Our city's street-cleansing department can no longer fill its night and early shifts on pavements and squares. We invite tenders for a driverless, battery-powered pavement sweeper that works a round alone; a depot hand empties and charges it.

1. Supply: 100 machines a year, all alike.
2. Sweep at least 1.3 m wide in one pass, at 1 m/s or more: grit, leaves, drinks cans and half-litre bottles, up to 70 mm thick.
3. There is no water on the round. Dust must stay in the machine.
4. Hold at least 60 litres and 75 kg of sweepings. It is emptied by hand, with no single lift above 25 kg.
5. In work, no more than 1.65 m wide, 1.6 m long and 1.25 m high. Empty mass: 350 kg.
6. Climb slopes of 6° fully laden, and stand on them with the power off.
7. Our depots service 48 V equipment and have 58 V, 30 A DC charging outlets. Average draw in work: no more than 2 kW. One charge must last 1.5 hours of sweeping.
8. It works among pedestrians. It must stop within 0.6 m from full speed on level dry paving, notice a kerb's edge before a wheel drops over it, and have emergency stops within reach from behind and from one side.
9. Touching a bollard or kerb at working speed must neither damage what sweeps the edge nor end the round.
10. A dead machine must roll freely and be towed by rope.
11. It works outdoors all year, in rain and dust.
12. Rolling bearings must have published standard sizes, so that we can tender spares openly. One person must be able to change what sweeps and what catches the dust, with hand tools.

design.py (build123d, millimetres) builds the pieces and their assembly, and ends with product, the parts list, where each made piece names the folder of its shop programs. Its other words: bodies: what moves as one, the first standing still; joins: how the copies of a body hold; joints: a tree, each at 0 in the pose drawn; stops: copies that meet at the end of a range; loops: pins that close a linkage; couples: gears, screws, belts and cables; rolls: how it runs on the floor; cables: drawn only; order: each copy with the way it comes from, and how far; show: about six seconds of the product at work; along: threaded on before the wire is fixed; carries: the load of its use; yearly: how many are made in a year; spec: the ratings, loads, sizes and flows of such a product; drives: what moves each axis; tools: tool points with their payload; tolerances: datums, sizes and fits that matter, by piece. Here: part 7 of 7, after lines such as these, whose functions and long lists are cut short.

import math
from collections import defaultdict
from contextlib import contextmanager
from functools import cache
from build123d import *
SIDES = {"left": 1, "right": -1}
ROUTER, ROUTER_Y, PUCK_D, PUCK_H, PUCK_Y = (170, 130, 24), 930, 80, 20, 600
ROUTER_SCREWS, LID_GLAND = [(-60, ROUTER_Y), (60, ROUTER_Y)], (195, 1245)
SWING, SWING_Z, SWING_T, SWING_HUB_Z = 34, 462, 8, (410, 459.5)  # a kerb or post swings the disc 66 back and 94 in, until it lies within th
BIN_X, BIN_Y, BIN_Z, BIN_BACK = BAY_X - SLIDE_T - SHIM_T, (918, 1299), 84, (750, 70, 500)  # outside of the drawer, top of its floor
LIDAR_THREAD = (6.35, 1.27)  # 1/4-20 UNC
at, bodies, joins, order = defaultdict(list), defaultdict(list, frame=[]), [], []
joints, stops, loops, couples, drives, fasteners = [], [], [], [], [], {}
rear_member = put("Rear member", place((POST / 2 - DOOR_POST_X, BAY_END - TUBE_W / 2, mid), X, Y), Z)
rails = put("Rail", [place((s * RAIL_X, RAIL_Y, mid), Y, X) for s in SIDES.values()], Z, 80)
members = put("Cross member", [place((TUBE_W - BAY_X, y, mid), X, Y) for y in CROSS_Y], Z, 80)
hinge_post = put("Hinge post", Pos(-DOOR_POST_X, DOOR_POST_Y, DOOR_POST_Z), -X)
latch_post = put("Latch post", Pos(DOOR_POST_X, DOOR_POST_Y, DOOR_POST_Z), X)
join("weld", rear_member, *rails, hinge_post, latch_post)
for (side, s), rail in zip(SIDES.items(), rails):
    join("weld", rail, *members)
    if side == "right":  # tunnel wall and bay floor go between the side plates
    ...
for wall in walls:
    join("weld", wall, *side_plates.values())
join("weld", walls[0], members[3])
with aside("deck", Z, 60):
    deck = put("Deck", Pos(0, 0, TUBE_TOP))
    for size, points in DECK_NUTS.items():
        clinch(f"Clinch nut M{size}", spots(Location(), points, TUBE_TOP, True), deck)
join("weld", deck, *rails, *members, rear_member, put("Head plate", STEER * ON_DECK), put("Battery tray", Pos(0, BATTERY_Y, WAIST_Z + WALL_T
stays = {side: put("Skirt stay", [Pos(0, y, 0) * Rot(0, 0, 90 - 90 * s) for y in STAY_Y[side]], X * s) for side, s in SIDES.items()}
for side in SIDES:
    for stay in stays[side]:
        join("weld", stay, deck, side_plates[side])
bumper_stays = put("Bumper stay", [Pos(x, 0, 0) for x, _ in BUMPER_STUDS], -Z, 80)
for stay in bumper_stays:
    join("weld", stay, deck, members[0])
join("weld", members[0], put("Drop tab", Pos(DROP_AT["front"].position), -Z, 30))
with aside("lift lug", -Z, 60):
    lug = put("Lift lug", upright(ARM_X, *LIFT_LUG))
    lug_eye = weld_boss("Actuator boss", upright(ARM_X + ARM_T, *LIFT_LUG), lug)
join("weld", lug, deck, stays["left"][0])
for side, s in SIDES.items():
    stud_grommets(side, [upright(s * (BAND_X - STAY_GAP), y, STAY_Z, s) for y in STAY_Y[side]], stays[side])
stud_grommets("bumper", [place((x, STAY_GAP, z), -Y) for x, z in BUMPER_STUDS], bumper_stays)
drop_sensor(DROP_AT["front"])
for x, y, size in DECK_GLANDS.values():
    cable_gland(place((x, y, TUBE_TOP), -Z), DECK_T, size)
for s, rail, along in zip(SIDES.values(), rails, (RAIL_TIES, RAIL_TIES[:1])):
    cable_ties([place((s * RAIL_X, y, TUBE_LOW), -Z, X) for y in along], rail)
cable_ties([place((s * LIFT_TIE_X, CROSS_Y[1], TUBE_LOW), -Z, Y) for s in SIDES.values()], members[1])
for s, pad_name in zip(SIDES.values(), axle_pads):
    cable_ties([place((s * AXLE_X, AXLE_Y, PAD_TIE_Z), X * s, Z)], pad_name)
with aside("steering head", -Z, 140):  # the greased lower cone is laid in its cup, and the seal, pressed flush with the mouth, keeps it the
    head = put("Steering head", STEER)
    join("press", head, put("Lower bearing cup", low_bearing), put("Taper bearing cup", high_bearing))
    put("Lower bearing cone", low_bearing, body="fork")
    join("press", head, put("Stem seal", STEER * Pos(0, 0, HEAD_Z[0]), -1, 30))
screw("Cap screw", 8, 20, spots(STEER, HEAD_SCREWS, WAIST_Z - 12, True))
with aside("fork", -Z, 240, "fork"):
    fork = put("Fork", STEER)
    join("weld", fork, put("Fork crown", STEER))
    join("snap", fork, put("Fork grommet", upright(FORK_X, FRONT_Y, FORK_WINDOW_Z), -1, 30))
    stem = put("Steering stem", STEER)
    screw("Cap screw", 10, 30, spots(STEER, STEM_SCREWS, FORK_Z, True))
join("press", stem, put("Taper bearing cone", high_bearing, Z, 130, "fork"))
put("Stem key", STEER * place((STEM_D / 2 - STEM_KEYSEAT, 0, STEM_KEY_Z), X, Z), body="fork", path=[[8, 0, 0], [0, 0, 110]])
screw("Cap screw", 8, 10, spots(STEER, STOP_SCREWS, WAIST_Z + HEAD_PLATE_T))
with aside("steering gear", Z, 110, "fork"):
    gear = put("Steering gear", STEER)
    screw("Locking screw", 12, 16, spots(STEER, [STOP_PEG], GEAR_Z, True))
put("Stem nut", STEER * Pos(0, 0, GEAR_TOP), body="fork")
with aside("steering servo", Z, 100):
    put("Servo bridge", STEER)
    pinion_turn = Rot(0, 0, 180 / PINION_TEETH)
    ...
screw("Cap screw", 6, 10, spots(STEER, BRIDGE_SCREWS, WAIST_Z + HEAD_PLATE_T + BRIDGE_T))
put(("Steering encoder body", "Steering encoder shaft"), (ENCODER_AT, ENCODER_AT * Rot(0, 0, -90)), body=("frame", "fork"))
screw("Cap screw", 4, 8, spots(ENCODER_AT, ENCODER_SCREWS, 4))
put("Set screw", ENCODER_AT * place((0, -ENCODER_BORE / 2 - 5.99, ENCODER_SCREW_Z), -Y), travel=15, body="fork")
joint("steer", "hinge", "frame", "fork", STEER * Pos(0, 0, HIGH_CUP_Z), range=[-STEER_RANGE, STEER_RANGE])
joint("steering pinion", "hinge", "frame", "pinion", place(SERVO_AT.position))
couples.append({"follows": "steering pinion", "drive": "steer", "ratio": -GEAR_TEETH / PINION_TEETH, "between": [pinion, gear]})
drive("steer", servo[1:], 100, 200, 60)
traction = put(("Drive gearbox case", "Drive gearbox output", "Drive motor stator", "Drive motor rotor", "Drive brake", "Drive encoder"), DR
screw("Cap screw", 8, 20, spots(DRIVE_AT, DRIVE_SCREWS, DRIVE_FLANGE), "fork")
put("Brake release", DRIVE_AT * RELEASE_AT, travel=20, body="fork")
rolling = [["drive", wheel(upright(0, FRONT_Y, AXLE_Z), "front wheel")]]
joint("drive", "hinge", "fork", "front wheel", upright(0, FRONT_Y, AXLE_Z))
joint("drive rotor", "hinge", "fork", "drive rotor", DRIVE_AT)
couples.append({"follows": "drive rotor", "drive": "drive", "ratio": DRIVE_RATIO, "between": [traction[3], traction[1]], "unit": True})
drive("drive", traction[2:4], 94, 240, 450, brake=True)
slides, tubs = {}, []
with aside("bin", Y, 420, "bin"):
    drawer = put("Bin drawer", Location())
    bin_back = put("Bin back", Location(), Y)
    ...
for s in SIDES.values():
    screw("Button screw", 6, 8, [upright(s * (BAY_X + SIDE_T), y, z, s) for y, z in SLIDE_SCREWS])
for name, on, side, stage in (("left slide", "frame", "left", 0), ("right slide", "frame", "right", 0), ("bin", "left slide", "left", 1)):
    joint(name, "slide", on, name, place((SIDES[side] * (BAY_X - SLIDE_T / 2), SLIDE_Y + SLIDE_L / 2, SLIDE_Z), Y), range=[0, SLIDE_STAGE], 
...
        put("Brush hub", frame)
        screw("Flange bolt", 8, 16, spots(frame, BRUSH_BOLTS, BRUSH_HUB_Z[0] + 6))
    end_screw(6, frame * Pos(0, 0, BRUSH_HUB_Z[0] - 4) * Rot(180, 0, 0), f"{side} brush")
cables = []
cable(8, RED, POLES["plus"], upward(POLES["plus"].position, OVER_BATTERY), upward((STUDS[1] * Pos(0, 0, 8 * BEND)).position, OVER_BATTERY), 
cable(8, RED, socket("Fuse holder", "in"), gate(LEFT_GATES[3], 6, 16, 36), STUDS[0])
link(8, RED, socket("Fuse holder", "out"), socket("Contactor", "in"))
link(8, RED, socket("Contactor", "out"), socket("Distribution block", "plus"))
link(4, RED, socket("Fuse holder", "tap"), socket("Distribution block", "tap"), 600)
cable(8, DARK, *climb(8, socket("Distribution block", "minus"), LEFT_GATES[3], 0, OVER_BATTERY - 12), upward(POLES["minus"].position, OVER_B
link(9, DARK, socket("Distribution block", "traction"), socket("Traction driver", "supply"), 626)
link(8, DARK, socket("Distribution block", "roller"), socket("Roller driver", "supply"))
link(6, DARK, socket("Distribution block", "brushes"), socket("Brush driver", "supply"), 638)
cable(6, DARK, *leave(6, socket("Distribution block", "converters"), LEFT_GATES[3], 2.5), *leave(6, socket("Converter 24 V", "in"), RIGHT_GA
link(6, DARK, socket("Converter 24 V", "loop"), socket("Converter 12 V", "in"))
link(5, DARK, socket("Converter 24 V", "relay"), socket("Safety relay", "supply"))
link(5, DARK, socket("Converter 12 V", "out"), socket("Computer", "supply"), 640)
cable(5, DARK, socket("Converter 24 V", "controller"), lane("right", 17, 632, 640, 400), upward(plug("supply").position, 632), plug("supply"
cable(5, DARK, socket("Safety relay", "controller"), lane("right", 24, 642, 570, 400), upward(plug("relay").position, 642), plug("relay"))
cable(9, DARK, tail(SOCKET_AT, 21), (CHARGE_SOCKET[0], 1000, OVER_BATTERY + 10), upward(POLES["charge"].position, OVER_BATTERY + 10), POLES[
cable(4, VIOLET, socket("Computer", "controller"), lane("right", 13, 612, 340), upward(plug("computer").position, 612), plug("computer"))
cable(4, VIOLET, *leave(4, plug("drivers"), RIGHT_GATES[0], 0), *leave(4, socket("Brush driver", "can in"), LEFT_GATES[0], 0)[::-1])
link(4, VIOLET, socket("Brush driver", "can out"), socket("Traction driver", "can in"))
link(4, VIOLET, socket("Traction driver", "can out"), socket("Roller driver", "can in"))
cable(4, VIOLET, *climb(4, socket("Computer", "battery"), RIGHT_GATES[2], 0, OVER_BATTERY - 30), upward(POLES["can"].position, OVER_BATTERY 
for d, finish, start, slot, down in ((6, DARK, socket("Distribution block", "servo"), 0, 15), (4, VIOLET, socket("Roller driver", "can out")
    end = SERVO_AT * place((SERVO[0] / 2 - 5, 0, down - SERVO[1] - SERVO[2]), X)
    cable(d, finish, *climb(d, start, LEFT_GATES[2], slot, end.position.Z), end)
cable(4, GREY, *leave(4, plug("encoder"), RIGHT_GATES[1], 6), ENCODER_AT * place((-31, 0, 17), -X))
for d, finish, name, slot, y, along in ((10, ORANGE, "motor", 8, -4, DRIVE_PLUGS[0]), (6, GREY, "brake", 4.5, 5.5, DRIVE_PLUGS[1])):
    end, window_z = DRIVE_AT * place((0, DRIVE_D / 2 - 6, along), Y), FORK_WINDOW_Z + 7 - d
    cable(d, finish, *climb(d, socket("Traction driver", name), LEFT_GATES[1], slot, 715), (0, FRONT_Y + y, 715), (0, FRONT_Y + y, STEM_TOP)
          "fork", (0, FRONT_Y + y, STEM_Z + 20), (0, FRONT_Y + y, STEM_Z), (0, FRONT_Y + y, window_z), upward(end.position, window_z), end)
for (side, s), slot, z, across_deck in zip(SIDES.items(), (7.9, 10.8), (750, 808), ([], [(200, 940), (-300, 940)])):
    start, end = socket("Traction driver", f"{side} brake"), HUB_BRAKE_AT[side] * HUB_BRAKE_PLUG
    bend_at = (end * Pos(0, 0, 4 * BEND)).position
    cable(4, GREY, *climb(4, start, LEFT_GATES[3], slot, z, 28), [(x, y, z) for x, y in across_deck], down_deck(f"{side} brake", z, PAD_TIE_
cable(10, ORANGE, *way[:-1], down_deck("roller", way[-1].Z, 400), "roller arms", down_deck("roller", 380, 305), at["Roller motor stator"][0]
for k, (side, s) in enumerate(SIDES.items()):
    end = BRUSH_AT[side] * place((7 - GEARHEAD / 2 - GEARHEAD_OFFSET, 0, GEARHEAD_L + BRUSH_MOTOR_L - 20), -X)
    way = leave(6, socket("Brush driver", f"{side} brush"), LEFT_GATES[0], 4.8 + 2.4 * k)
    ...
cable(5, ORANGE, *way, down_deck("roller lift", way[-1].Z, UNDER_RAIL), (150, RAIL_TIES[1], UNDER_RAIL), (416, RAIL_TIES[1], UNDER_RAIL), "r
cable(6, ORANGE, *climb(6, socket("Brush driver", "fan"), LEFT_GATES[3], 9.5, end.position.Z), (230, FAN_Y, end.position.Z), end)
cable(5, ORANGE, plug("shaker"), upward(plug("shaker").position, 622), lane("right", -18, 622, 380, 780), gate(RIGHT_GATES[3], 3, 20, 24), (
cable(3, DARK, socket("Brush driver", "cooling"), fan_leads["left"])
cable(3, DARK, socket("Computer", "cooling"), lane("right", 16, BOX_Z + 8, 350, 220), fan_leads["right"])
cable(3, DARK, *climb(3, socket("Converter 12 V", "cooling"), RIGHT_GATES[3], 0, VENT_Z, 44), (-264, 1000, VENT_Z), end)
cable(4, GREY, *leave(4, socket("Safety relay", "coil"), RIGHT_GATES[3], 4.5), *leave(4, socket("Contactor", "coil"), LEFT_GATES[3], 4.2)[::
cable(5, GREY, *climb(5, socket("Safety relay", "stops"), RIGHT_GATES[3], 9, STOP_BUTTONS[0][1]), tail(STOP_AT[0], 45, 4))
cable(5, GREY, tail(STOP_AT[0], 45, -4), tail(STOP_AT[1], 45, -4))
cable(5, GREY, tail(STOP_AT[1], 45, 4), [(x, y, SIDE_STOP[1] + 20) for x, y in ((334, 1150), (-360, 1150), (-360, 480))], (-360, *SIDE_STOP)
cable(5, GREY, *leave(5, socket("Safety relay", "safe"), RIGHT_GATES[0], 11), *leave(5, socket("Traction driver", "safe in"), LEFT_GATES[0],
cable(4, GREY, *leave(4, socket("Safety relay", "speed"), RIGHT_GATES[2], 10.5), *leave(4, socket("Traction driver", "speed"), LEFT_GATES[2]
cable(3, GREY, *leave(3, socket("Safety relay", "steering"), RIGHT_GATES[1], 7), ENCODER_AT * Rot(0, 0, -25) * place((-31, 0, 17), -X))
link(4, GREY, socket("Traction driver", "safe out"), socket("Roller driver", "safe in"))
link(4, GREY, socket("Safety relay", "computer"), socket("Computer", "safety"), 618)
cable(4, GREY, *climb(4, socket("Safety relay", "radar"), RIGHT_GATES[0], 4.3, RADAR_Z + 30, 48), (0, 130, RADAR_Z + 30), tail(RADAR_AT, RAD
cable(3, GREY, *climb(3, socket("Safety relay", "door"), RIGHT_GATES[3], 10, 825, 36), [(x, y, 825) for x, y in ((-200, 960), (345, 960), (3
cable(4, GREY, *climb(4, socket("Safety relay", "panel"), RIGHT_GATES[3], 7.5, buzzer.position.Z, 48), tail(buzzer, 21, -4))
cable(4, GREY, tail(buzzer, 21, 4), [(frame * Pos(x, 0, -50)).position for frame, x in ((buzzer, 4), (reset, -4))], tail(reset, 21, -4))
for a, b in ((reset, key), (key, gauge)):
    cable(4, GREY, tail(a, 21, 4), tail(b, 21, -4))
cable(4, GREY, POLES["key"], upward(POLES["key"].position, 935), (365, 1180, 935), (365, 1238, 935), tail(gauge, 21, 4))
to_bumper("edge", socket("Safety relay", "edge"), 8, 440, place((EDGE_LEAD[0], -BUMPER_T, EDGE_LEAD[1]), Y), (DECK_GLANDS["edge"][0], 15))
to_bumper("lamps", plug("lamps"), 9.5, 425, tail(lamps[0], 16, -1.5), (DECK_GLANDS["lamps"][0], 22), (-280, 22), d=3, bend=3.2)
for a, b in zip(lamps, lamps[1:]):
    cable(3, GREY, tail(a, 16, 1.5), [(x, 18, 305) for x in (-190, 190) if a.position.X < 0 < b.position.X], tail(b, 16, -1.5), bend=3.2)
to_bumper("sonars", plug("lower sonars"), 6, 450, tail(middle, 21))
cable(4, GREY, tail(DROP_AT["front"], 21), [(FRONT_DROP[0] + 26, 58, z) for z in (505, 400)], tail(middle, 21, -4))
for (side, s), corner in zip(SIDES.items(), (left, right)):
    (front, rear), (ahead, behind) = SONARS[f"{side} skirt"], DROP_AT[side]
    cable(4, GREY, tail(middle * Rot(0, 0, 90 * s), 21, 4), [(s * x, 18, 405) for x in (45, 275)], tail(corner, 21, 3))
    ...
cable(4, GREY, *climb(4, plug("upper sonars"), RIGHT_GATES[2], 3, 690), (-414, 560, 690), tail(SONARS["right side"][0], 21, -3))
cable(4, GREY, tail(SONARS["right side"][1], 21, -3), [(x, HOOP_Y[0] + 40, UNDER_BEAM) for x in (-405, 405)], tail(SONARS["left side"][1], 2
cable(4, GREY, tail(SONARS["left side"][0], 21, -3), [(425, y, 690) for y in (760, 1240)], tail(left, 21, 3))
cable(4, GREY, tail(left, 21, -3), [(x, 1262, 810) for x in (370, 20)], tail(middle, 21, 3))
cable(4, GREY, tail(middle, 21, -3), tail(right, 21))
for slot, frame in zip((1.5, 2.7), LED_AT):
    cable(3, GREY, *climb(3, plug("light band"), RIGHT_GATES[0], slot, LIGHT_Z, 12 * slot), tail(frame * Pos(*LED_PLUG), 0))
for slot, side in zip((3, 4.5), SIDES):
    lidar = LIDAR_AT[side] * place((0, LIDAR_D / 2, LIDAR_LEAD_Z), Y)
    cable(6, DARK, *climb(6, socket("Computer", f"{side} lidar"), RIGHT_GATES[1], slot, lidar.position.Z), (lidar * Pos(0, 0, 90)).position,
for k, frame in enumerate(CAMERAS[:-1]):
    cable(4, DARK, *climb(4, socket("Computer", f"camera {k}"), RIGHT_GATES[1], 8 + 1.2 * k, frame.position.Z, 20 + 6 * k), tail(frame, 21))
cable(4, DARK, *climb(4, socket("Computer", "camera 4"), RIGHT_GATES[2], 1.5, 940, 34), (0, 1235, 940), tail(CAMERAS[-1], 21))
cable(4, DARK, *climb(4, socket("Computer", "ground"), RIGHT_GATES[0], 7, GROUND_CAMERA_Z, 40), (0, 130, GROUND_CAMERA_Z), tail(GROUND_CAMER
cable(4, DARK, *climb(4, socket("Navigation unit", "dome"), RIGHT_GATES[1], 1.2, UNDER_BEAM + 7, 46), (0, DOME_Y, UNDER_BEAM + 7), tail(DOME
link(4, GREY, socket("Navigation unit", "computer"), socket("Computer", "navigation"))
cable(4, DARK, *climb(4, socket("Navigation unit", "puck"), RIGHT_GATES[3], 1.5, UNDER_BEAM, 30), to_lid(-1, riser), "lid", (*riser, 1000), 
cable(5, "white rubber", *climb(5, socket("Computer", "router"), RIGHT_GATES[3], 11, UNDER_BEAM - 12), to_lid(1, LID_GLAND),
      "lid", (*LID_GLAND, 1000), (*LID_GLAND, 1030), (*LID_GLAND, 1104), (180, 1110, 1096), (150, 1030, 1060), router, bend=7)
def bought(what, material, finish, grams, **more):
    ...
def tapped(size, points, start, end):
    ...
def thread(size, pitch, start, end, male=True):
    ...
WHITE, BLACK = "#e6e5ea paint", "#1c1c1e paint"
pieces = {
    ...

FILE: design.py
    "Safety relay": bought("configurable safety relay 24 V 4 W, six two-channel inputs, speed and angle monitor, field select outputs, monitored reset, four 8 A contacts", "PC V0", "#e2c21a plastic", 320),
    "Converter 24 V": bought("isolated DC-DC converter 48 V to 24 V 300 W", "aluminium", "aluminium", 480),
    "Converter 12 V": bought("isolated DC-DC converter 48 V to 12 V 120 W", "aluminium", "aluminium", 400),
    "Lidar housing": bought("16-beam lidar 12 V 8 W, 103 x 72, IP67", "aluminium", "aluminium", 760, threads=thread(*LIDAR_THREAD, 0, 9, False)),
    "Lidar window": bought("16-beam lidar 12 V 8 W, 103 x 72, IP67", "PC", "#1f3f4c plastic", 70),
    "Dome antenna": bought("satellite antenna dome 98, M16 stud", "ASA", "white plastic", 220, threads=thread(16, 1.5, 0, -14)),
    "Puck antenna": bought("satellite antenna puck 80, M16 stud", "ASA", "black plastic", 130, threads=thread(16, 1.5, 0, -14)),
    "Router": bought("outdoor 4G router 12 V 6 W, power over Ethernet, gasketed base, IP67", "ASA", "white plastic", 450, threads=tapped(4, [(x, y - ROUTER_Y) for x, y in ROUTER_SCREWS], 0, 9)),
    "Ultrasonic sensor": bought("ultrasonic sensor M16, 24 V 0.3 W, looped bus, IP67", "PBT", "#f2f1f4 plastic", 18, threads=thread(16, 1.5, 0, -16)),
    "Drop sensor": bought("infrared time-of-flight distance sensor M16, 24 V 0.5 W, 2 degree beam, to 2 m, looped bus, IP67", "PBT", "black plastic", 20, threads=thread(16, 1.5, 0, -16)),
    "Camera": bought("panel camera M16, USB 5 V 1 W, IP67", "aluminium", "#38383e paint", 25, threads=thread(16, 1.5, 0, -16)),
    "Lamp body": bought("bolt-in LED lamp M10, 24 V 1 W, IP67", "aluminium", BLACK, 11, threads=thread(10, 1.5, 0, -11)),
    "Lamp lens": bought("bolt-in LED lamp M10, 24 V 1 W, IP67", "PC", "white plastic", 2),
    "Safety edge": bought("self-adhesive safety contact edge 12 x 8, 742 long", "rubber EPDM", "black rubber", 70),
    "Stop button body": bought("one-piece emergency stop switch M22, 40 mm mushroom, 2 NC, IP65", "pa6", "black plastic", 42, threads=thread(22, 1.5, 0, -13)),
    "Stop button head": bought("one-piece emergency stop switch M22, 40 mm mushroom, 2 NC, IP65", "pa6", "red plastic", 14),
    "Charge socket": bought("charging socket M22, 58 V 30 A, IP67", "PA6-GF30 V0", "black plastic", 45, threads=thread(22, 1.5, 0, -16)),
    "Key switch": bought("key switch M22, off - run - inch, 24 V 1 A, IP65", "pa6", "black plastic", 45, threads=thread(22, 1.5, 0, -16)),
    "Reset button": bought("lit push button M22, 1 NO, 24 V 1 A, IP65", "pa6", "#2f5fa8 plastic", 22, threads=thread(22, 1.5, 0, -16)),
    "Buzzer": bought("panel buzzer M22, 24 V 0.5 W, 90 dB, IP65", "pa6", "black plastic", 20, threads=thread(22, 1.5, 0, -16)),
    "Charge gauge": bought("battery charge gauge M22, 48 V 0.3 W, IP65", "PC", "black plastic", 28, threads=thread(22, 1.5, 0, -16)),
    "Door switch": bought("coded magnetic safety switch M16, 24 V, 2 NO, IP67", "PBT", "#e2c21a plastic", 16, threads=thread(16, 1.5, 0, -16)),
    "Door magnet": bought("coded magnet for a safety switch, 20 x 26", "PBT", "#e2c21a plastic", 18),

    "Safety radar": bought("safety radar sensor 24 V 3 W, PL d, 110 degrees to 4 m, four switched corridor fields, IP67", "PBT", "black plastic", 240),
    "Ground camera": bought("outdoor time-of-flight depth camera 940 nm, 90 x 40 degrees, angled 45 degrees, USB 5 V 4 W, IP67", "aluminium", "#38383e paint", 230),
}


def brushes(lift=0, bump=0, turns=0):
    floats = {f"{name} lift float": bump for name in (*SIDES, "roller")}
    return {"left lift": -lift, "right lift": -lift, "roller lift": lift, **floats, "left brush": -360 * turns, "right brush": 360 * turns, "roller": -720 * turns, "fan": 1440 * turns}


product = {
    "name": "Driverless pavement sweeper",
    "yearly": 100,
    "pieces": pieces,
    "bodies": dict(bodies),
    "joins": joins,
    "joints": joints,
    "stops": stops,
    "loops": loops,
    "couples": couples,
    "drives": drives,
    "rolls": {"along": [0, -1, 0], "wheels": rolling, "driven_by": "drive"},
    "cables": cables,
    "order": order,
    "tolerances": {"together": [["Cross shaft", "Drive arm"], ["Cross shaft", "Idler arm"]]},  # the dowel holes are reamed with both arms screwed on, and the three stay one set
    "carries": [{"on": tubs, "newtons": 750}],
    "tools": [{"on": drawer, "at": [0, sum(BIN_Y) / 2, BIN_Z], "payload_kg": 75}],
    "show": [
        {"move": {**brushes(lift=30), "steer": 45, "shaker": 1440}, "seconds": 2},
        {"move": {**brushes(turns=1), "steer": -45}, "seconds": 2},
        {"move": {**brushes(turns=2), "steer": 0}, "seconds": 0.8, "steady": True},
        {"move": {**brushes(turns=4), "drive": 270}, "seconds": 1, "steady": True},
        {"move": {**brushes(turns=6, bump=12), "drive": 540, "left arm": SWING}, "seconds": 1, "steady": True},
        {"move": {**brushes(turns=8), "drive": 810, "left arm": 0}, "seconds": 1, "steady": True},
    ],
    "spec": {"grams": 350000, "volts": 48, "watts": 2000},
}
